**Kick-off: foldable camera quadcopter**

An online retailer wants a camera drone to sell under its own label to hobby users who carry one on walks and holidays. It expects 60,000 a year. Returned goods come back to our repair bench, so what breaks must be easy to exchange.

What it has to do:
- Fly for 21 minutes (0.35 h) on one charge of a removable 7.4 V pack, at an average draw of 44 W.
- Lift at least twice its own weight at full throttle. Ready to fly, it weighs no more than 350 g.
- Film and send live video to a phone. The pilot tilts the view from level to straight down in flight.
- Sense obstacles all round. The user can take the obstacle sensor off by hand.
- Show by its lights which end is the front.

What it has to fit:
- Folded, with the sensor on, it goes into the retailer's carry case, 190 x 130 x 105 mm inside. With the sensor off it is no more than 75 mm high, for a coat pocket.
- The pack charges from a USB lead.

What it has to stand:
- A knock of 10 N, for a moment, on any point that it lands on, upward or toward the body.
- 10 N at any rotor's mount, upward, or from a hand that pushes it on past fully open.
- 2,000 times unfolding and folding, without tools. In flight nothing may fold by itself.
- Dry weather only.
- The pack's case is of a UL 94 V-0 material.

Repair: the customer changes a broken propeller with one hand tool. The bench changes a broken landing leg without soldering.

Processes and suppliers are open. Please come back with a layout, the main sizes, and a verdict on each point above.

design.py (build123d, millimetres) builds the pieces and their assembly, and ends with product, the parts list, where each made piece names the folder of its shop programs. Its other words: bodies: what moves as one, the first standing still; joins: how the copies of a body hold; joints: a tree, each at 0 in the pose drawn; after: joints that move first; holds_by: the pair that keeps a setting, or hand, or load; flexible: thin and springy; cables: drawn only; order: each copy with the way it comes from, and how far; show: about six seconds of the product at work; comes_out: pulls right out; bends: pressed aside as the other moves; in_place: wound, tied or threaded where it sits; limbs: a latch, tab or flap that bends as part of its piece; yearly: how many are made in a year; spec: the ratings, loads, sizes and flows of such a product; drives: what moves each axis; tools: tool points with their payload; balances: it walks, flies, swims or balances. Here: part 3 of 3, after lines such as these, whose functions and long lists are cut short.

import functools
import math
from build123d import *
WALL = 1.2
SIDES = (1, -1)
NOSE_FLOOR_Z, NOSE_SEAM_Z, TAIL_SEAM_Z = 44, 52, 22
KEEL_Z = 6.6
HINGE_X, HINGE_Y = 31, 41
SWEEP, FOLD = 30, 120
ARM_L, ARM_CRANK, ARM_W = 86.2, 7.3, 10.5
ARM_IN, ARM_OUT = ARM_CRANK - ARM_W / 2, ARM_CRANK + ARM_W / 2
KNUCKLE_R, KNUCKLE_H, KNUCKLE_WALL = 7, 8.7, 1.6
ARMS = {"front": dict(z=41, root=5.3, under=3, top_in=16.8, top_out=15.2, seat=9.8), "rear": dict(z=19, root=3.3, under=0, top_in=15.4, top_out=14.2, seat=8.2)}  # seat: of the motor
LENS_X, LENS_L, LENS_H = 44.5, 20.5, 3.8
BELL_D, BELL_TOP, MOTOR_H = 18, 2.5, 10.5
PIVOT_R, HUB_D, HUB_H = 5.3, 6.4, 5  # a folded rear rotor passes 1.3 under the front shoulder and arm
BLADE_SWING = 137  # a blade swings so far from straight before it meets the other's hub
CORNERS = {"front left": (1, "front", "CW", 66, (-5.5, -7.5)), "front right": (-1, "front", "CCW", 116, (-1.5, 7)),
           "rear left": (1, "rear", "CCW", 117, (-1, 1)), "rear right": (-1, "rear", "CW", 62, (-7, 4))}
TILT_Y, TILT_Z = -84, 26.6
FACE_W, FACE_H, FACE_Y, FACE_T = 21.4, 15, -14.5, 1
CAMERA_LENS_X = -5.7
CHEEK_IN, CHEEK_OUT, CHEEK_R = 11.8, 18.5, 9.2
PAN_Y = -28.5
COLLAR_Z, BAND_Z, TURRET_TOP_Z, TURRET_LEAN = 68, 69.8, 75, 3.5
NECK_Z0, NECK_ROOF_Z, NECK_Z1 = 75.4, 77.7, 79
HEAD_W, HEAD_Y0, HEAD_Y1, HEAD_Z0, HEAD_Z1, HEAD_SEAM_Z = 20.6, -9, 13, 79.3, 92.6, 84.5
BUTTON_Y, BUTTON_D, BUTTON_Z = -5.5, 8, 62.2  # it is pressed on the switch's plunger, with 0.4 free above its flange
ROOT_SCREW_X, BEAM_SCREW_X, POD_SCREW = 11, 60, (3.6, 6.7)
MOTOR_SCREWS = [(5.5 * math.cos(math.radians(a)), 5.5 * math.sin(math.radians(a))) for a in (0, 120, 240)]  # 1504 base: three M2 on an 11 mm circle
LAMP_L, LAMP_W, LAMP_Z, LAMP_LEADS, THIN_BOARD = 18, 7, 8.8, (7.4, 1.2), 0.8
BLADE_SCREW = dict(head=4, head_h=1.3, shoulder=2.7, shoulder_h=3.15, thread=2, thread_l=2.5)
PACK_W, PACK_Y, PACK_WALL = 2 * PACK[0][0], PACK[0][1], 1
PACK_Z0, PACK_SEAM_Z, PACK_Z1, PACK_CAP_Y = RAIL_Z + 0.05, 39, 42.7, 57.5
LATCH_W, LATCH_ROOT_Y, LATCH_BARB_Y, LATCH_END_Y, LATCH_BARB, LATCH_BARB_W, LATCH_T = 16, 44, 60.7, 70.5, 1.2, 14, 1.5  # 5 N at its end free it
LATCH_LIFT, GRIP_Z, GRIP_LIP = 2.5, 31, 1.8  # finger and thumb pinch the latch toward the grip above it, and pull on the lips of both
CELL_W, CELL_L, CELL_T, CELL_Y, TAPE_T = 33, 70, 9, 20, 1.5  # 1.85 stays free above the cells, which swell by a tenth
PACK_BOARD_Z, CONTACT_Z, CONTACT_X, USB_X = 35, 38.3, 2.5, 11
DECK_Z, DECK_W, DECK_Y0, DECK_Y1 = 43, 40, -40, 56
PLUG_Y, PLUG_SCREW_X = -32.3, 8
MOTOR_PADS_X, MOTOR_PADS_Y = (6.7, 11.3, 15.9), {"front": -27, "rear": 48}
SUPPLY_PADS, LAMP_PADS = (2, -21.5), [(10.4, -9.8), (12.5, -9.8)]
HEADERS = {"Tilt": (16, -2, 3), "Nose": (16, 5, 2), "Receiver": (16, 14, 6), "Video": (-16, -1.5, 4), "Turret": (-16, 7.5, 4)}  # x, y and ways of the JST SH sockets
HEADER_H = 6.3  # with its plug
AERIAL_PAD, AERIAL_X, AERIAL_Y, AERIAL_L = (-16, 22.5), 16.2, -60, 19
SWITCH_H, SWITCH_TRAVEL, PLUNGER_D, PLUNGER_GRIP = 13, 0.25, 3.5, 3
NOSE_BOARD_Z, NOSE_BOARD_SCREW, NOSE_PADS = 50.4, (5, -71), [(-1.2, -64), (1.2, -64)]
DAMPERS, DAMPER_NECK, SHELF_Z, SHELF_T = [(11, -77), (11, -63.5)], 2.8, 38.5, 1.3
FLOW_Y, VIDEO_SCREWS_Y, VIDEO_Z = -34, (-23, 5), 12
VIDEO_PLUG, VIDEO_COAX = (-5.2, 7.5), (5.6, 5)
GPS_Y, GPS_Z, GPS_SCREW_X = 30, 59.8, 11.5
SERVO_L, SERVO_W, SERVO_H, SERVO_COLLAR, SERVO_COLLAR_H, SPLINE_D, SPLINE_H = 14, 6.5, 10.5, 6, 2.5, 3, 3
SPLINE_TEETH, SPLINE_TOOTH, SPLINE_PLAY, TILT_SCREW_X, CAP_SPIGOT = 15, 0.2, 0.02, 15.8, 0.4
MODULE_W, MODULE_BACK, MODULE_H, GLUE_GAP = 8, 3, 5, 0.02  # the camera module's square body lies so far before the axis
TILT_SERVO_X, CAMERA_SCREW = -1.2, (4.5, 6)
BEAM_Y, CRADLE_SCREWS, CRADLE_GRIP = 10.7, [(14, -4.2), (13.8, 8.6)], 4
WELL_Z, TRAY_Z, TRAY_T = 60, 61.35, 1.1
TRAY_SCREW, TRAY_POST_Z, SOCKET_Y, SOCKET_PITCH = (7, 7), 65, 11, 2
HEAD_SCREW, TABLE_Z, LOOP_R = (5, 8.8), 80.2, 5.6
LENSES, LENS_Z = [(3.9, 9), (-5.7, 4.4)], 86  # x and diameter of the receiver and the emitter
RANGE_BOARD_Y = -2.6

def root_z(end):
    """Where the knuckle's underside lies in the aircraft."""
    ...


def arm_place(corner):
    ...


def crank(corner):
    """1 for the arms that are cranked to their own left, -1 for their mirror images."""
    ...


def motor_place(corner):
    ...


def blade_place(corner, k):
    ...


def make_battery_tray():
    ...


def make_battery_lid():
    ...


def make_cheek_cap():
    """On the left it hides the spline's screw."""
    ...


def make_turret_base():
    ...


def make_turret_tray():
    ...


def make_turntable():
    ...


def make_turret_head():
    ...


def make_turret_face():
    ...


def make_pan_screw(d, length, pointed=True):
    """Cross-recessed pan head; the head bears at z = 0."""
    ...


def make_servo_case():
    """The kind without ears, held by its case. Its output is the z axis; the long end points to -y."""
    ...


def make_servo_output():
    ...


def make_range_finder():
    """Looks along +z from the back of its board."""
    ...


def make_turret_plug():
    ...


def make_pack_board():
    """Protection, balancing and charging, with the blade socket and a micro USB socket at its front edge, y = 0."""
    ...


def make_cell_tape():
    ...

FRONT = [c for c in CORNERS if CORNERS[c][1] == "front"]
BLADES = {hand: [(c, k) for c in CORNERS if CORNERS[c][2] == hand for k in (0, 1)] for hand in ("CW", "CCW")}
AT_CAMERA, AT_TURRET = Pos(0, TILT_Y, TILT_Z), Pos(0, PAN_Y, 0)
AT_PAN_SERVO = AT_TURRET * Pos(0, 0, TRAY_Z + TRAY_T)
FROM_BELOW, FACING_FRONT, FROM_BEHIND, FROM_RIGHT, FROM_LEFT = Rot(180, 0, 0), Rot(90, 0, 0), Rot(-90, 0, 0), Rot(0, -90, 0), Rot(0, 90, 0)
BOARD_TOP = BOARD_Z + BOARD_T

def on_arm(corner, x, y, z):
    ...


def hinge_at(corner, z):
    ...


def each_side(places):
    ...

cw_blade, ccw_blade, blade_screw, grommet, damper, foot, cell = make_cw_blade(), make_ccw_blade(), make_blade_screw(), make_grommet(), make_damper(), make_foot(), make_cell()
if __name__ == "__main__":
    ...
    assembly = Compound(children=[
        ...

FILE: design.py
        *[AT_CAMERA * Pos(-CRADLE_GRIP, y, z) * FROM_RIGHT * make_pan_screw(1.4, 8) for y, z in CRADLE_SCREWS],  # Cradle screw
        AT_CAMERA * Pos(TILT_SCREW_X, 0, 0) * FROM_LEFT * make_pan_screw(1.4, 4),  # Tilt screw-1
        *[AT_CAMERA * Pos(side * CHEEK_OUT, 0, 0) * Rot(0, side * 90, 0) * make_cheek_cap() for side in SIDES],  # Cheek cap
        *[Pos(x, y, 0) * damper for x, y in each_side(DAMPERS)],  # Camera damper
        AT_TURRET * make_turret_base(),  # Turret base-1
        AT_TURRET * make_turret_tray(),  # Turret tray-1
        *[AT_TURRET * Pos(x, y, TRAY_POST_Z - WALL) * FROM_BELOW * make_pan_screw(1.4, 5) for x, y in each_side([TRAY_SCREW])],  # Tray screw
        AT_TURRET * Pos(0, SOCKET_Y, TRAY_Z + TRAY_T) * make_turret_plug(),  # Turret plug-1
        AT_PAN_SERVO * make_servo_case(),  # Pan servo-1
        AT_PAN_SERVO * make_servo_output(),  # Pan servo output-1
        AT_TURRET * make_turntable(),  # Turntable-1
        AT_TURRET * Pos(0, 0, TABLE_Z) * make_pan_screw(1.4, 5),  # Spline screw-1
        AT_TURRET * make_turret_head(),  # Turret head-1
        *[AT_TURRET * Pos(x, y, NECK_ROOF_Z) * FROM_BELOW * make_pan_screw(1.4, 6) for x, y in each_side([HEAD_SCREW])],  # Head screw
        AT_TURRET * Pos(0, RANGE_BOARD_Y, LENS_Z) * FACING_FRONT * make_range_finder(),  # Range finder-1
        AT_TURRET * Pos(0, HEAD_Y0, LENS_Z) * FACING_FRONT * make_turret_face(),  # Turret face-1
        Location() * make_battery_tray(),  # Battery tray-1
        Location() * make_battery_lid(),  # Battery lid-1
        Pos(0, CELL_Y - 5, PACK_Z0 + PACK_WALL) * make_cell_tape(),  # Cell tape-1
        *[Pos(0, CELL_Y, PACK_Z0 + PACK_WALL + TAPE_T + k * CELL_T) * cell for k in (0, 1)],  # Cell
        Pos(0, PACK_Y + PACK_WALL + 0.15, PACK_BOARD_Z) * make_pack_board(),  # Pack board-1
    ])


# ---------------------------------------------------------------- the product

def copies(piece, count, first=1):
    return [f"{piece}-{k}" for k in range(first, first + count)]


def moulded(name, material, finish, **more):
    return {name: {"folder": name.lower().replace(" ", "_"), "material": material, "finish": finish, **more}}


def spot(place):
    return [round(v, 2) for v in place.position]


def way(place, x, y, z):
    return [round(v, 3) for v in (place * Pos(x, y, z)).position - place.position]


def blade_copy(corner, k):
    hand = CORNERS[corner][2]
    return f"{hand} blade-{BLADES[hand].index((corner, k)) + 1}"


def parked(corner):
    """Rotor and blades laid back along their arm, as the hand leaves them before it folds the arm."""
    heading, (*_, bell_angle, lags) = arm_place(corner).orientation.Z, CORNERS[corner]
    turn = (heading + 90 - bell_angle + 90) % 180 - 90
    back = heading + 180 - crank(corner) * 8
    return {f"{corner} rotor": round(turn), **{f"{corner} blade {k + 1}": round((back - bell_angle - turn - 180 * k - lags[k] + 180) % 360 - 180) for k in (0, 1)}}


def folded_first(corner):
    """The front legs sweep over the rear arms' place, so those are folded before."""
    behind = corner.replace("front", "rear")
    return {**parked(corner), **({**parked(behind), f"{behind} fold": FOLD} if corner in FRONT else {})}


def step(put, towards, travel=25):
    return {"put": [put] if isinstance(put, str) else put, "from": towards, "travel": travel}


UP, DOWN, AHEAD, AFT, LEFT, RIGHT = [0, 0, 1], [0, 0, -1], [0, -1, 0], [0, 1, 0], [1, 0, 0], [-1, 0, 0]


def stator(n):
    return [f"Motor base-{n}", f"Motor windings-{n}", *copies("Motor bearing outer ring", 2, 2 * n - 1)]


def rotor(n):
    return [f"Motor bell-{n}", f"Motor magnets-{n}", *copies("Motor bearing inner ring", 2, 2 * n - 1)]


def arm_steps(n, corner):
    name, lit = corner.capitalize(), corner in FRONT
    return [{"put": [f"{name} arm-1"]}, step(stator(n) + rotor(n), UP), step(copies("Motor screw", 3, 3 * n - 2), DOWN),
            *([step(f"Arm lamp board-{n}", DOWN), step(f"Lamp screw-{n}", DOWN), step(f"Arm lens-{n}", DOWN), step(f"{name} hinge plate-1", DOWN)] if lit else []),
            step(f"{name} cover-1", DOWN), step(copies("Cover screw", 4, 4 * n - 3), DOWN)]


def arm_copies(n, corner):
    name = corner.capitalize()
    return [f"{name} arm-1", f"{name} cover-1", *stator(n), *copies("Motor screw", 3, 3 * n - 2), *copies("Cover screw", 4, 4 * n - 3),
            *([f"Arm lamp board-{n}", f"Lamp screw-{n}", f"Arm lens-{n}", f"{name} hinge plate-1"] if corner in FRONT else [])]


def on(body, *corners, at=Location(), flip=(1, 1)):
    """Corners of a cable's way that stay with one body."""
    return [(body, (at * Pos(flip[0] * x, flip[1] * y, z)).position) for x, y, z in corners]

def cable(d, colour, *runs, bend=5):
    """A cable along those corners, each rounded to so many diameters, or as far as its neighbours leave room."""
    corners = [corner for run in runs for corner in run]
    legs = [b - a for (_, a), (_, b) in zip(corners, corners[1:])]
    halves = [0, *(math.tan(math.radians(a.get_angle(b)) / 2) for a, b in zip(legs, legs[1:])), 0]
    points = []
    for k, (body, at) in enumerate(corners):
        sides = [j for j in (k - 1, k) if 0 <= j < len(legs)]
        radius = min(bend * d, *(0.98 * legs[j].length / (halves[j] + halves[j + 1] + 1e-9) for j in sides))
        for j in sides:
            point = at + legs[j].normalized() * (radius * halves[k] * (1 if j == k else -1))
            if not points or math.dist(tuple(point), points[-1][1]) > 0.4:
                points.append([body, [round(v, 2) for v in point], [round(v, 3) for v in legs[j].normalized()]])
    return {"d": d, "finish": f"{colour} rubber", "through": points}


def flat_lead(d, colours, across, *runs):
    """Cores side by side, which start spread along across."""
    corners = [corner for run in runs for corner in run]
    legs = [(b - a).normalized() for (_, a), (_, b) in zip(corners, corners[1:])]
    spread = Vector(across)
    offsets = [spread]
    for a, b in zip(legs, legs[1:]):
        mitre = spread.dot(b) / (1 + a.dot(b))
        offsets.append(spread - a * mitre)
        spread -= (a + b) * mitre
    shifts = [(k - (len(colours) - 1) / 2) * (d + 0.06) for k in range(len(colours))]
    return [cable(d, colour, [(body, at + offset * shift) for (body, at), offset in zip(corners, [*offsets, spread])], bend=6) for colour, shift in zip(colours, shifts)]


def polar(r, angle, z):
    return r * math.cos(math.radians(angle)), r * math.sin(math.radians(angle)), z


def from_knuckle(r, y):
    """Where a lead in the arm, at that y, meets the line on which it leaves for the fuselage, r beyond the hinge's axis."""
    return (r - y * math.cos(math.radians(SWEEP))) / math.sin(math.radians(SWEEP)), y


def motor_lead(corner, k):
    """Along the arm's outer wall, past the hinge's sleeve and straight inboard. Folding draws 9 to 12 mm out of a loop in the fuselage that has 15 or more to give."""
    side, end = CORNERS[corner][:2]
    root, rise, lane, r = ARMS[end]["root"], 1.1 * k, ARM_OUT - 2.25, 5.15 if end == "front" else 4.5
    pad, low = (MOTOR_PADS_X[k], MOTOR_PADS_Y[end]), root_z(end) + 1.76 + rise
    fan = 1.45 * (k - 1)
    in_arm = [(ARM_L - 6.4, ARM_CRANK + fan, ARMS[end]["seat"] + 0.6), (ARM_L - 16, ARM_CRANK + fan, 8.4), (BEAM_SCREW_X + 2.5, lane, 9.7 + fan), (54, lane, 9.5 + rise), (28, lane, 9.5 + rise),
              (16, lane, root + 3.5 + rise), (7, lane, root + 3.4 + rise), (*from_knuckle(r, 0.92 * r + 0.25), root + 1.76 + rise)]
    if end == "front":
        in_frame = [(18, -HINGE_Y - r, low), (10, -53, low + 0.5), (5.2, -44, low + 2.2), (pad[0], -33.5, 53.4 + rise), (*pad, 54.8), (*pad, BOARD_TOP)]
    else:
        y = HINGE_Y + r + 1.05 * (1 - k)
        in_frame = [(20.5, y, root_z(end) + 1.5 + 0.5 * k), (20.5, y, 33.5 - 0.6 * k), (21.3, 33 - 2.2 * k, 42), (21.3, 50 - 3.6 * k, 56.6 - 1.2 * k), (*pad, 56.6 - 1.2 * k), (*pad, BOARD_TOP)]
    return cable(1, ("black", "white", "red")[k], on(f"{corner} arm", *in_arm, at=arm_place(corner), flip=(1, crank(corner))), on("frame", *in_frame, flip=(side, 1)), bend=3.5)


def lamp_lead(corner, k):
    """Along the arm's inner wall, and inside the motor's leads past the sleeve and round their loop. Both arms take the same board, so its plus pad changes sides."""
    root, lane, r = ARMS["front"]["root"], ARM_IN + 2.3, 4.2
    start = LENS_X - LAMP_LEADS[0], ARM_CRANK + crank(corner) * LAMP_LEADS[1] * (1 - 2 * k)
    high = 11.9 - 0.75 * (start[1] < ARM_CRANK)
    in_arm = [(*start, LAMP_Z), (*start, high), (27, lane, high), (14, lane, root + high - 6.5), (7, lane, root + high - 8.1), (*from_knuckle(r, lane), root + high - 8.9)]
    low = root_z("front") + high - 8.9
    in_frame = [(18, -HINGE_Y - r, low), (11, -49, low), (8.8, -42, low), (18.2 + k, -35, low + 1), (18.2 + k, -21, 51.5 + 0.8 * (1 - k)), (*LAMP_PADS[k], 51.5 + 0.8 * (1 - k)), (*LAMP_PADS[k], BOARD_TOP)]
    return cable(0.6, ("red", "black")[k], on(f"{corner} arm", *in_arm, at=arm_place(corner), flip=(1, crank(corner))), on("frame", *in_frame, flip=(CORNERS[corner][0], 1)))


def to_header(name, z=59.2, row=0):
    x, y, _ = HEADERS[name]
    return on("frame", (x, y + row, z), (x, y + row, BOARD_TOP + HEADER_H))


def through_cradle(z, x):
    """From the hollow trunnion through the right cheek and the cross beam, to the opening in the chin."""
    return on("frame", (-16.4, 0, z - 1.1), (-16.2, 13.2, z), (x, 13, z), (x, 22, z), (x, 29, 4.4 + z / 2), at=AT_CAMERA)


# Supply rails:
#   7.4 V, 16 A peak and 6 A in hover: two cells in series, through the pack board's protection, the blade plug and two 1.6 mm leads to the main board
#   5 V, 2 A: step-down converter on the main board, latched by the power button; feeds the servos, the video board, the range finder and the lamps
#   3.3 V, 0.3 A: regulator on the main board; feeds the flight controller, its sensors, the radio and the satellite receiver
# Each motor: three 1 mm leads through its arm and hinge to its own sensorless drive (three half bridges, 4 A) on the main board; all four stop when the controller disarms
# Tilt servo: three-core lead through the trunnion to the tilt header. Camera and flow camera: their own leads to the video board, which hangs on the video header
# Pan servo and range finder: leads to the turret's plug, and from its socket a four-core lead to the turret header
# Arm lamps: two soldered leads each to pads beside the front drivers. Nose light: two leads to the nose header. Satellite receiver and compass: six-core lead to the receiver header
# Tilt header, from pin 1: ground (brown), 5 V (red), signal (orange), as on a standard servo plug
# Turret header, from pin 1, and its socket and plug, from +x: 5 V (red), ground (black), pan signal (yellow), range signal (white)
SERVO_CORES, FOUR_CORES = ("brown", "red", "orange"), ("red", "black", "yellow", "white")
PAN_PINS = [(2.5 - pin) * SOCKET_PITCH for pin in (2, 1, 3)]  # x of the plug's pins to which the pan servo's ground, 5 V and signal are soldered
CELL_END, AERIAL_Z = CELL_Y - CELL_L / 2, NOSE_FLOOR_Z + 2.7
CELL_TABS = [[(9, CELL_END, 27.5), (9, -24, 27.5), (9, -24, PACK_BOARD_Z)], [(9, CELL_END, PACK_BOARD_Z + 1.8), (9, -20, PACK_BOARD_Z + 1.8)]]
COIL = [polar(5.5, 160 + 57 * k, 75.5 + 0.13 * k) for k in range(11)]  # the range finder's three-core lead winds from radius 6.7 to 3.9 as the head turns
CABLES = [
    *[motor_lead(c, k) for c in CORNERS for k in range(3)],
    *[lamp_lead(c, k) for c in FRONT for k in range(2)],
    *[cable(1.6, colour, on("frame", (CONTACT_X, PLUG_Y, DECK_Z + WALL), (CONTACT_X, PLUG_Y, 54.5), (*SUPPLY_PADS, 54.5), (*SUPPLY_PADS, BOARD_TOP), flip=(side, 1))) for side, colour in zip(SIDES, ("red", "black"))],
    *[cable(1.6, colour, on("battery", *tab, flip=(side, 1))) for side, colour in zip(SIDES, ("red", "black")) for tab in CELL_TABS],
    *flat_lead(0.5, SERVO_CORES, AFT, on("camera", (TILT_SERVO_X, 0.3, 0.6), (-9, 0.3, 0.6), at=AT_CAMERA), through_cradle(1.7, 0.2), on("frame", (1.5, -44, 32), (2.2, -48, 58.8), (11.8, -38, 58.8), (11.8, -14, 58.8)), to_header("Tilt")),
    # The leads of the video board run back over it, so that the belly cover can hang 30 mm clear
    cable(0.9, "black", on("camera", (CAMERA_LENS_X, -MODULE_BACK, -0.6), (CAMERA_LENS_X, 0.1, -0.6), at=AT_CAMERA), through_cradle(0.5, -0.7),
          on("frame", (-1.5, -45, 31.4), (0, -38, 17.2), (3, -20, 17), (3, 0, 16.6), (-3.2, 0, 16.4), (-3.2, -14.5, 16.2), (-3.6, VIDEO_SCREWS_Y[0] + 4, 15.2))),
    cable(0.8, "black", on("frame", (2, FLOW_Y, KEEL_Z + WALL + 4), (2, FLOW_Y, 14.6), (5.1, -28, 14.6), (5.1, VIDEO_SCREWS_Y[0], 14.6))),
    *flat_lead(0.6, FOUR_CORES, LEFT, on("frame", (*VIDEO_PLUG, 14.4), (VIDEO_PLUG[0], 9.9, 14.4), (VIDEO_PLUG[0], 9.9, 18.2), (-5.6, -41.5, 18.2), (-1.4, -45, 58.4), (-9.5, -34, 58.4), (-9.5, -14, 58.4)), to_header("Video")),
    cable(1.1, "black", on("frame", (VIDEO_COAX[0], VIDEO_COAX[1] - 1.3, 15), (6.5, 1, 16.4), (6.5, -20, 17.6), (6, -41.8, 17.8), (AERIAL_X, -47, AERIAL_Z), (AERIAL_X, AERIAL_Y, AERIAL_Z))),
    cable(1.1, "black", on("frame", (*AERIAL_PAD, BOARD_TOP), (*AERIAL_PAD, 54), (-19.6, 14, 57), (-19.2, -46, 57), (-AERIAL_X, -56.5, AERIAL_Z), (-AERIAL_X, AERIAL_Y, AERIAL_Z))),
    *[cable(0.7, colour, on("frame", (*pad, NOSE_BOARD_Z + THIN_BOARD), (*pad, 57.4), (9.6 + k, -52, 57.4), (9.6 + k, -6, 57.4)), to_header("Nose", 58, 0.5 - k))
      for k, (pad, colour) in enumerate(zip(NOSE_PADS, ("red", "black")))],
    # The leads of the top shell are folded once, so that they are plugged in with the shell held 50 mm above its seat
    *flat_lead(0.5, (*FOUR_CORES, "green", "blue"), LEFT, on("frame", (0, GPS_Y - 10, 57.5), (0, 15, 57.5), (6.2, 7, 57.5), (6.2, -9.5, 57.5), (6.2, -9.5, 61.2), (6.2, HEADERS["Receiver"][1], 61.2)), to_header("Receiver", 61.2)),
    *flat_lead(0.6, FOUR_CORES, RIGHT, on("frame", (-2, PAN_Y + SOCKET_Y + 1.3, 57.7), (-2, -13, 57.7), (-5.6, -8, 57.7), (-5.6, 18.5, 57.7), (-5.6, 18.5, 62), (-5.6, HEADERS["Turret"][1], 62)), to_header("Turret", 62)),
    *[cable(0.5, colour, on("frame", (x, SOCKET_Y, 63.45), (x, SOCKET_Y, z), (PAN_PINS[0], SERVO_W / 2, z), at=AT_TURRET)) for colour, x, z in zip(SERVO_CORES, PAN_PINS, (66.4, 67, 67.6))],
    cable(0.8, "black", on("frame", (3.4, SOCKET_Y + 0.6, 63.45), (3.4, SOCKET_Y + 0.6, 68), (3.9, LOOP_R + 0.6, 72.8), (-1.6, LOOP_R + 0.6, 75.6), *COIL[:5], at=AT_TURRET),
          on("head", *COIL[5:], (1.7, LOOP_R - 0.3, 77), (-3.6, LOOP_R - 0.3, 81.2), (-4, 2.6, LENS_Z), (-4, RANGE_BOARD_Y, LENS_Z), at=AT_TURRET)),
]

NUMBERED = list(enumerate(CORNERS, 1))
GREY, BLACK, GUNMETAL = "#55585c plastic", "#1d1d20 plastic", "#3b393e plastic"
MOTOR = "brushless outrunner motor 1504, 1900 KV, 7.4 V 4 A"
TILT_SERVO, PAN_SERVO = "micro servo 2 g, 15-tooth spline, 180 deg, 5 V 0.2 A, 0.015 N m", "micro servo 2 g, 15-tooth spline, 360 deg with position sensor, 5 V 0.2 A, 0.015 N m"
SWITCH = "tactile switch 6 x 6 x 13, surface-mount, 1.6 N"
SCREWS = {"Cover screw": "1.7x5", "Lamp screw": "1.4x4", "Hinge screw": "1.7x10", "Light screw": "1.4x4", "Nose screw": "1.7x6", "Deck screw": "1.7x6", "Plug screw": "1.7x5", "Board screw": "1.4x6",
          "Receiver screw": "1.4x4", "Video screw": "1.4x4", "Belly screw": "1.7x5", "Camera screw": "1.4x5", "Cradle screw": "1.4x8", "Tray screw": "1.4x5", "Tilt screw": "1.4x4", "Spline screw": "1.4x5", "Head screw": "1.4x6"}
LEG_END = spot(on_arm("front left", ARM_L + 10.5, ARM_CRANK - 1.6, -ARMS["front"]["z"]))
TOP_RPM = 8600
HOVER, LIFT_OFF = 3600, 1440


def spin(degrees):
    return {f"{c} rotor": degrees * (1 if CORNERS[c][2] == "CCW" else -1) for c in CORNERS}


product = {
    "name": "Folding camera quadcopter",
    "yearly": 60000,
    "balances": True,
    "pieces": {
        **moulded("Lower shell", "ABS", GREY), **moulded("Top shell", "ABS", GREY), **moulded("Deck", "ABS", BLACK), **moulded("Belly cover", "ABS", GREY),
        **moulded("Nose diffuser", "PC", "#3fd0ff plastic"), **moulded("Power button", "ABS", GUNMETAL), **moulded("Arm lens", "PC", "#f01418 plastic"),
        **{name: piece for c in CORNERS for part in ("arm", "cover", *(["hinge plate"] if c in FRONT else [])) for name, piece in moulded(f"{c.capitalize()} {part}", "ABS", GREY).items()},
        "Detent spring": {"folder": "detent_spring", "material": "stainless spring steel 301", "finish": "stainless steel", "flexible": True},
        **moulded("CW blade", "PA6-GF30", "#505153 plastic"), **moulded("CCW blade", "PA6-GF30", "#505153 plastic"),
        "Blade screw": {"folder": "blade_screw", "material": "bolt steel 23MnB4", "finish": "blackened steel",
                        "threads": [{"male": True, "d": 2, "pitch": 0.4, "from": [0, 0, -0.4], "to": [0, 0, -BLADE_SCREW["thread_l"]]}]},
        **moulded("Camera front", "ABS", BLACK), **moulded("Camera back", "ABS", BLACK), **moulded("Camera face", "acrylic", "#2c2c30 plastic"),
        **moulded("Left cradle", "ABS", "#2c2b2f plastic"), **moulded("Right cradle", "ABS", "#2c2b2f plastic"), **moulded("Cheek cap", "ABS", "#2c2b2f plastic"),
        **moulded("Turret base", "ABS", GUNMETAL), **moulded("Turret tray", "ABS", BLACK), **moulded("Turntable", "ABS", GUNMETAL),
        **moulded("Turret head", "ABS", "#2c2b2f plastic"), **moulded("Turret face", "acrylic", BLACK),
        **moulded("Battery tray", "PC-ABS V0", BLACK), **moulded("Battery lid", "PC-ABS V0", BLACK),
        "Main board": {"folder": "main_board", "material": "FR4", "finish": "blue plastic"},
        "Nose light board": {"folder": "nose_light_board", "material": "FR4", "finish": "white plastic"},
        "Arm lamp board": {"folder": "arm_lamp_board", "material": "FR4", "finish": "white plastic"},
        "Motor base": {"bought": MOTOR, "material": "aluminium 7075", "finish": "black anodised", "grams": 1.1,
                       "threads": [{"male": False, "d": 2, "pitch": 0.4, "from": [x, y, 0], "to": [x, y, 2.5]} for x, y in MOTOR_SCREWS]},
        "Motor windings": {"bought": MOTOR, "material": "copper on silicon steel", "finish": "copper", "grams": 3.4},
        "Motor magnets": {"bought": MOTOR, "material": "NdFeB", "finish": "steel", "grams": 1.1},
        "Motor bearing outer ring": {"bought": MOTOR, "material": "bearing steel 100Cr6", "finish": "steel", "grams": 0.1},
        "Motor bearing inner ring": {"bought": MOTOR, "material": "bearing steel 100Cr6", "finish": "steel", "grams": 0.05},
        "Motor bell": {"bought": MOTOR, "material": "aluminium and steel", "finish": "aluminium", "grams": 2.1,
                       "threads": [{"male": False, "d": 2, "pitch": 0.4, "from": [side * PIVOT_R, 0, MOTOR_H - 0.5], "to": [side * PIVOT_R, 0, MOTOR_H - BELL_TOP]} for side in SIDES]},
        "Tilt servo": {"bought": TILT_SERVO, "material": "ABS", "finish": BLACK, "grams": 1.9}, "Tilt servo output": {"bought": TILT_SERVO, "material": "pom", "finish": "white plastic", "grams": 0.1},
        "Pan servo": {"bought": PAN_SERVO, "material": "ABS", "finish": BLACK, "grams": 1.9}, "Pan servo output": {"bought": PAN_SERVO, "material": "pom", "finish": "white plastic", "grams": 0.1},
        "Camera module": {"bought": "camera module 1080p with M7 lens and micro-coaxial lead, 3.3 V 0.4 W", "material": "glass and plastic", "finish": "#1a2420 plastic", "grams": 1.5},
        "Flow camera": {"bought": "optical flow camera module with micro-coaxial lead, 3.3 V 0.1 W", "material": "glass and plastic", "finish": BLACK, "grams": 0.6},
        "Range finder": {"bought": "infrared laser range finder module, class 1, 5 V 30 mA", "material": "glass and plastic", "finish": "#34303a plastic", "grams": 2},
        "Video board": {"bought": "5 GHz Wi-Fi video transmitter module, 5 V 1.5 W", "material": "FR4", "finish": "green plastic", "grams": 4.5},
        "Satellite receiver": {"bought": "GPS and GLONASS module with 18 mm patch aerial and compass, 3.3 V 0.15 W", "material": "ceramic and FR4", "finish": "#c9b79a plastic", "grams": 7},
        "Turret socket": {"bought": "socket connector, 4 ways, 2 mm pitch, flanged, 5 V 1 A", "material": "PA6", "finish": BLACK, "grams": 0.3},
        "Turret plug": {"bought": "plug connector, 4 pins, 2 mm pitch, flanged, 5 V 1 A", "material": "PA6", "finish": BLACK, "grams": 0.2},
        "Battery plug": {"bought": "battery blade connector, 2 poles, flanged, 20 A", "material": "PA6", "finish": BLACK, "grams": 1.2},
        "Pack board": {"bought": "2S protection, balancing and USB charging module with thermistor and blade socket, 7.4 V 20 A", "material": "FR4", "finish": "green plastic", "grams": 3.5},
        "Cell": {"bought": "lithium polymer pouch cell 903370, 3.7 V, 2200 mAh, 10 C", "material": "foil pouch", "finish": "aluminium", "grams": 42},
        "Cell tape": {"bought": "double-sided foam tape 27 x 50 x 1.5", "material": "foam", "finish": "black foam", "grams": 0.3},
        "Power switch": {"bought": SWITCH, "material": "pa6", "finish": BLACK, "grams": 0.25}, "Power switch plunger": {"bought": SWITCH, "material": "pom", "finish": "grey plastic", "grams": 0.15},
        **{f"{name} header": {"bought": f"JST SH connector, {ways} ways, socket with plug, 50 V 1 A", "material": "PA6", "finish": "white plastic", "grams": 0.15} for name, (*_, ways) in HEADERS.items()},
        "Strain relief": {"bought": "RTV silicone adhesive, one bead over three solder joints", "material": "silicone", "finish": "white rubber", "grams": 0.06},
        "Aerial": {"bought": "dual-band aerial strip 19 x 4 with coaxial lead, 2.4 and 5 GHz", "material": "FR4", "finish": BLACK, "grams": 0.2},
        "Board grommet": {"bought": "silicone damping grommet M2 for a 3.2 mm hole", "material": "silicone", "finish": "#e07020 rubber", "grams": 0.05},
        "Grommet eyelet": {"bought": "brass eyelet 2 x 0.25 x 2.6, flange 4.4", "material": "brass C260", "finish": "brass", "grams": 0.05},
        "Camera damper": {"bought": "silicone gimbal damper ball 5.6 x 9.4", "material": "silicone", "finish": "black rubber", "grams": 0.12},
        "Hinge shim": {"bought": "nylon shim washer 5.2 x 12 x 0.25", "material": "PA6", "finish": "black plastic", "grams": 0.03},
        "Wave spring": {"bought": "crest-to-crest wave spring with shim ends, for a 10 mm bore, 3.85 free, 28 N at 2.25", "material": "stainless spring steel 301", "finish": "stainless steel", "grams": 0.15},
        "Foot": {"bought": "FOOT 6x1.5"}, "Motor screw": {"bought": "ISO7045 M2x4"},
        **{name: {"bought": f"TAPPING {size}", "finish": "blackened steel"} for name, size in SCREWS.items()},
    },
    "bodies": {
        "frame": ["Lower shell-1"],
        **{f"{c} arm": arm_copies(n, c) for n, c in NUMBERED},
        **{f"{c} bell": [*rotor(n), *copies("Blade screw", 2, 2 * n - 1)] for n, c in NUMBERED},
        **{f"{c} blade {k + 1}": [blade_copy(c, k)] for c in CORNERS for k in (0, 1)},
        "camera": ["Camera front-1", "Camera back-1", "Camera face-1", "Camera module-1", "Tilt servo-1", *copies("Camera screw", 2)],
        "head": ["Turntable-1", "Pan servo output-1", "Spline screw-1", "Turret head-1", "Range finder-1", "Turret face-1", *copies("Head screw", 2)],
        "battery": ["Battery tray-1", "Battery lid-1", "Cell tape-1", *copies("Cell", 2), "Pack board-1"],
        "button": ["Power button-1", "Power switch plunger-1"],
    },
    "joins": [
        ["Camera face-1", "Camera front-1", "glue"], ["Camera module-1", "Camera front-1", "glue"], ["Cheek cap-1", "Left cradle-1", "glue"], ["Cheek cap-2", "Right cradle-1", "glue"],
        ["Turret face-1", "Turret head-1", "glue"], ["Range finder-1", "Turret head-1", "glue"], ["Turret plug-1", "Turret tray-1", "glue"], ["Turret socket-1", "Top shell-1", "glue"],
        ["Tilt servo-1", "Camera front-1", "glue"], ["Pan servo-1", "Turret tray-1", "glue"], ["Power button-1", "Power switch plunger-1", "press"],
        ["Turret base-1", "Top shell-1", "snap"],
        ["Flow camera-1", "Belly cover-1", "glue"], ["Power switch-1", "Main board-1", "solder"],
        ["Battery lid-1", "Battery tray-1", "weld"],  # ultrasonic: the lid is moulded with energy directors, and drawn after they have melted
        ["Cell tape-1", "Battery tray-1", "glue"], ["Cell-1", "Cell tape-1", "glue"], ["Cell-2", "Cell-1", "glue"],
        *[[name, "Lower shell-1", "glue"] for name in [*copies("Foot", 2), *copies("Aerial", 2)]], *[[f"{name} header-1", "Main board-1", "solder"] for name in HEADERS],
        *[[name, "Main board-1", "glue"] for name in copies("Strain relief", 4)],
        *[[f"{c.capitalize()} hinge plate-1", f"{c.capitalize()} arm-1", "glue"] for c in FRONT],
        # Threadlocker on the screws that turn or shake
        *[[name, f"Motor bell-{n}", "glue"] for n, _ in NUMBERED for name in copies("Blade screw", 2, 2 * n - 1)],
        *[[name, f"Motor base-{n}", "glue"] for n, _ in NUMBERED for name in copies("Motor screw", 3, 3 * n - 2)],
    ],
    "joints": [
        *[{"name": f"{c} fold", "type": "hinge", "on": "frame", "moves": f"{c} arm", "at": spot(hinge_at(c, root_z(CORNERS[c][1]) + KNUCKLE_H / 2)), "axis": [0, 0, -crank(c)], "range": [0, FOLD],
           "after": folded_first(c), "holds_by": [f"Detent spring-{n}", f"{c.capitalize()} arm-1"]} for n, c in NUMBERED],  # the wave spring's friction adds to the detent's hold
        *[{"name": f"{c} rotor", "type": "hinge", "on": f"{c} arm", "moves": f"{c} bell", "at": spot(motor_place(c) * Pos(0, 0, 4)), "axis": UP} for c in CORNERS],
        *[{"name": f"{c} blade {k + 1}", "type": "hinge", "on": f"{c} bell", "moves": f"{c} blade {k + 1}", "at": spot(blade_place(c, k) * Pos(0, 0, 1.5)), "axis": UP,
           "range": [-BLADE_SWING - CORNERS[c][4][k], BLADE_SWING - CORNERS[c][4][k]], "holds_by": "load"} for c in CORNERS for k in (0, 1)],
        {"name": "camera tilt", "type": "hinge", "on": "frame", "moves": "camera", "at": spot(AT_CAMERA), "axis": LEFT, "range": [0, 90]},
        {"name": "turret pan", "type": "hinge", "on": "frame", "moves": "head", "at": spot(AT_TURRET * Pos(0, 0, TURRET_TOP_Z)), "axis": UP, "range": [-180, 180]},
        {"name": "battery", "type": "slide", "on": "frame", "moves": "battery", "at": [0, CELL_Y, CONTACT_Z], "axis": AFT, "range": [0, 95], "comes_out": True,
         "after": {"battery latch": 4.8}, "holds_by": ["Battery tray-1", "Lower shell-1"]},
        {"name": "power button", "type": "slide", "on": "frame", "moves": "button", "at": [0, BUTTON_Y, BOARD_TOP + SWITCH_H], "axis": DOWN, "range": [0, SWITCH_TRAVEL],
         "holds_by": ["Power switch plunger-1", "Power switch-1"]},
    ],
    "limbs": [{"name": "battery latch", "of": "Battery tray-1", "box": [[-LATCH_W / 2 - 0.3, LATCH_ROOT_Y + 1, PACK_Z0 - GRIP_LIP - 1], [LATCH_W / 2 + 0.3, LATCH_END_Y + 1, PACK_Z0 + LATCH_T + 0.3]],
               "at": [0, LATCH_ROOT_Y + 1, PACK_Z0 + LATCH_T / 2], "axis": LEFT, "range": [0, 5.5]}],
    "bends": [[f"Detent spring-{n}", f"{c.capitalize()} arm-1"] for n, c in NUMBERED],
    "drives": [
        *[{"joint": f"{c} rotor", "by": [f"Motor windings-{n}", f"Motor magnets-{n}"], "rated": 0.012, "peak": 0.02, "speed": 6 * TOP_RPM} for n, c in NUMBERED],
        {"joint": "camera tilt", "by": ["Tilt servo output-1", "Tilt servo-1"], "rated": 0.005, "peak": 0.015, "speed": 400},
        {"joint": "turret pan", "by": ["Pan servo-1", "Pan servo output-1"], "rated": 0.005, "peak": 0.015, "speed": 400},
    ],
    "tools": [{"on": "Camera module-1", "at": [CAMERA_LENS_X, TILT_Y + FACE_Y, TILT_Z], "payload_kg": 0}],
    "cables": CABLES,
    "order": [
        {"put": ["Lower shell-1"]}, step(copies("Hinge shim", 4), UP, 45),
        *[entry for n, c in NUMBERED for entry in ({"group": c, "steps": arm_steps(n, c)}, step(f"@{c}", UP, 60))],
        step(copies("Wave spring", 4), UP, 40), step(copies("Detent spring", 4), UP, 40),
        {"group": "deck", "steps": [{"put": ["Deck-1"]}, step("Battery plug-1", DOWN), step(copies("Plug screw", 2), DOWN)]},
        {"put": ["@deck"], "from": UP, "travel": 30}, step(copies("Deck screw", 4), UP),
        {"group": "main board", "steps": [{"put": ["Main board-1"]}, step(["Power switch-1", "Power switch plunger-1"], UP), step("Power button-1", UP), step([f"{name} header-1" for name in HEADERS], UP),
                                          step(copies("Board grommet", 4), UP), step(copies("Grommet eyelet", 4), UP)]},
        step("@main board", UP), step(copies("Board screw", 4), UP), {"put": copies("Strain relief", 4), "in_place": "poured"},
        {"group": "camera", "steps": [{"put": ["Camera front-1"]}, step("Camera module-1", AFT), step(["Tilt servo-1", "Tilt servo output-1"], AFT), step("Camera back-1", AFT), step(copies("Camera screw", 2), AFT),
                                      step("Camera face-1", AHEAD), step("Left cradle-1", LEFT), step("Right cradle-1", RIGHT), step(copies("Cradle screw", 2), RIGHT),
                                      step("Tilt screw-1", LEFT), step("Cheek cap-1", LEFT), step("Cheek cap-2", RIGHT),
                                      step(copies("Camera damper", 4), UP)]},
        {"put": ["@camera"], "path": [[0, 0, -4], [0, -45, 0]]},
        # The belly goes on while the top is open, so that the video board's leads are passed up and plugged in
        {"group": "belly", "steps": [{"put": ["Belly cover-1"]}, step("Flow camera-1", UP), step("Video board-1", UP), step(copies("Video screw", 2), UP)]},
        step("@belly", DOWN), step(copies("Belly screw", 4), DOWN), step(copies("Foot", 2), DOWN),
        step(copies("Aerial", 2), UP), step("Nose light board-1", UP), step(copies("Light screw", 2), UP), step("Nose diffuser-1", UP),
        {"group": "top", "steps": [{"put": ["Top shell-1"]}, step("Turret socket-1", DOWN, 50), step("Satellite receiver-1", DOWN, 50), step(copies("Receiver screw", 2), DOWN, 50)]},
        step("@top", UP, 50), step([*copies("Hinge screw", 4), *copies("Nose screw", 2)], DOWN, 50),
        {"group": "head", "steps": [{"put": ["Turret head-1"]}, step("Range finder-1", AHEAD), step("Turret face-1", AHEAD), step("Turntable-1", DOWN), step(copies("Head screw", 2), DOWN)]},
        {"group": "turret", "steps": [{"put": ["Turret tray-1"]}, step("Turret plug-1", UP), step(["Pan servo-1", "Pan servo output-1"], UP), step("Turret base-1", UP), step(copies("Tray screw", 2), DOWN),
                                      step("@head", UP), step("Spline screw-1", UP)]},
        step("@turret", UP),
        step([blade_copy(c, k) for c in CORNERS for k in (0, 1)], UP), step(copies("Blade screw", 8), UP),
        {"group": "battery", "steps": [{"put": ["Battery tray-1"]}, step("Cell tape-1", UP), step("Cell-1", UP), step("Cell-2", UP), step("Pack board-1", UP), step("Battery lid-1", UP)]},
        step("@battery", AFT, 100),
    ],
    "show": [
        {"move": {**spin(LIFT_OFF), "turret pan": 150}, "seconds": 1.2, "steady": True},
        {"move": {**spin((LIFT_OFF + HOVER) // 2), "turret pan": -150, "camera tilt": 90}, "seconds": 1.4, "steady": True},
        {"move": {**spin(HOVER), "turret pan": 0, "camera tilt": 0}, "seconds": 1.2, "steady": True},
        {"move": {joint: angle + spin(HOVER).get(joint, 0) for c in CORNERS for joint, angle in parked(c).items()}, "seconds": 0.8},
        {"move": {f"{c} fold": FOLD for c in CORNERS if c not in FRONT}, "seconds": 1},
        {"move": {f"{c} fold": FOLD for c in FRONT}, "seconds": 1},
    ],
    "spec": {"grams": 270,
             "volts": 7.4, "watts": 44, "run_hours": 0.35,
             "loads": [  # all for a moment only: a hard landing, a knock, and a hand that opens an arm against its stop
                 {"on": "Front left cover-1", "newtons": 10, "way": UP, "at": LEG_END}, {"on": "Front left cover-1", "newtons": 10, "way": way(arm_place("front left"), -1, 0, 0), "at": LEG_END},
                 {"on": "Rear left arm-1", "newtons": 10, "way": UP, "at": spot(motor_place("rear left"))},
                 *({"on": f"{c.capitalize()} arm-1", "newtons": 10, "way": way(arm_place(c), 0, crank(c), 0), "at": spot(motor_place(c))} for c in ("front left", "rear left"))]},
}
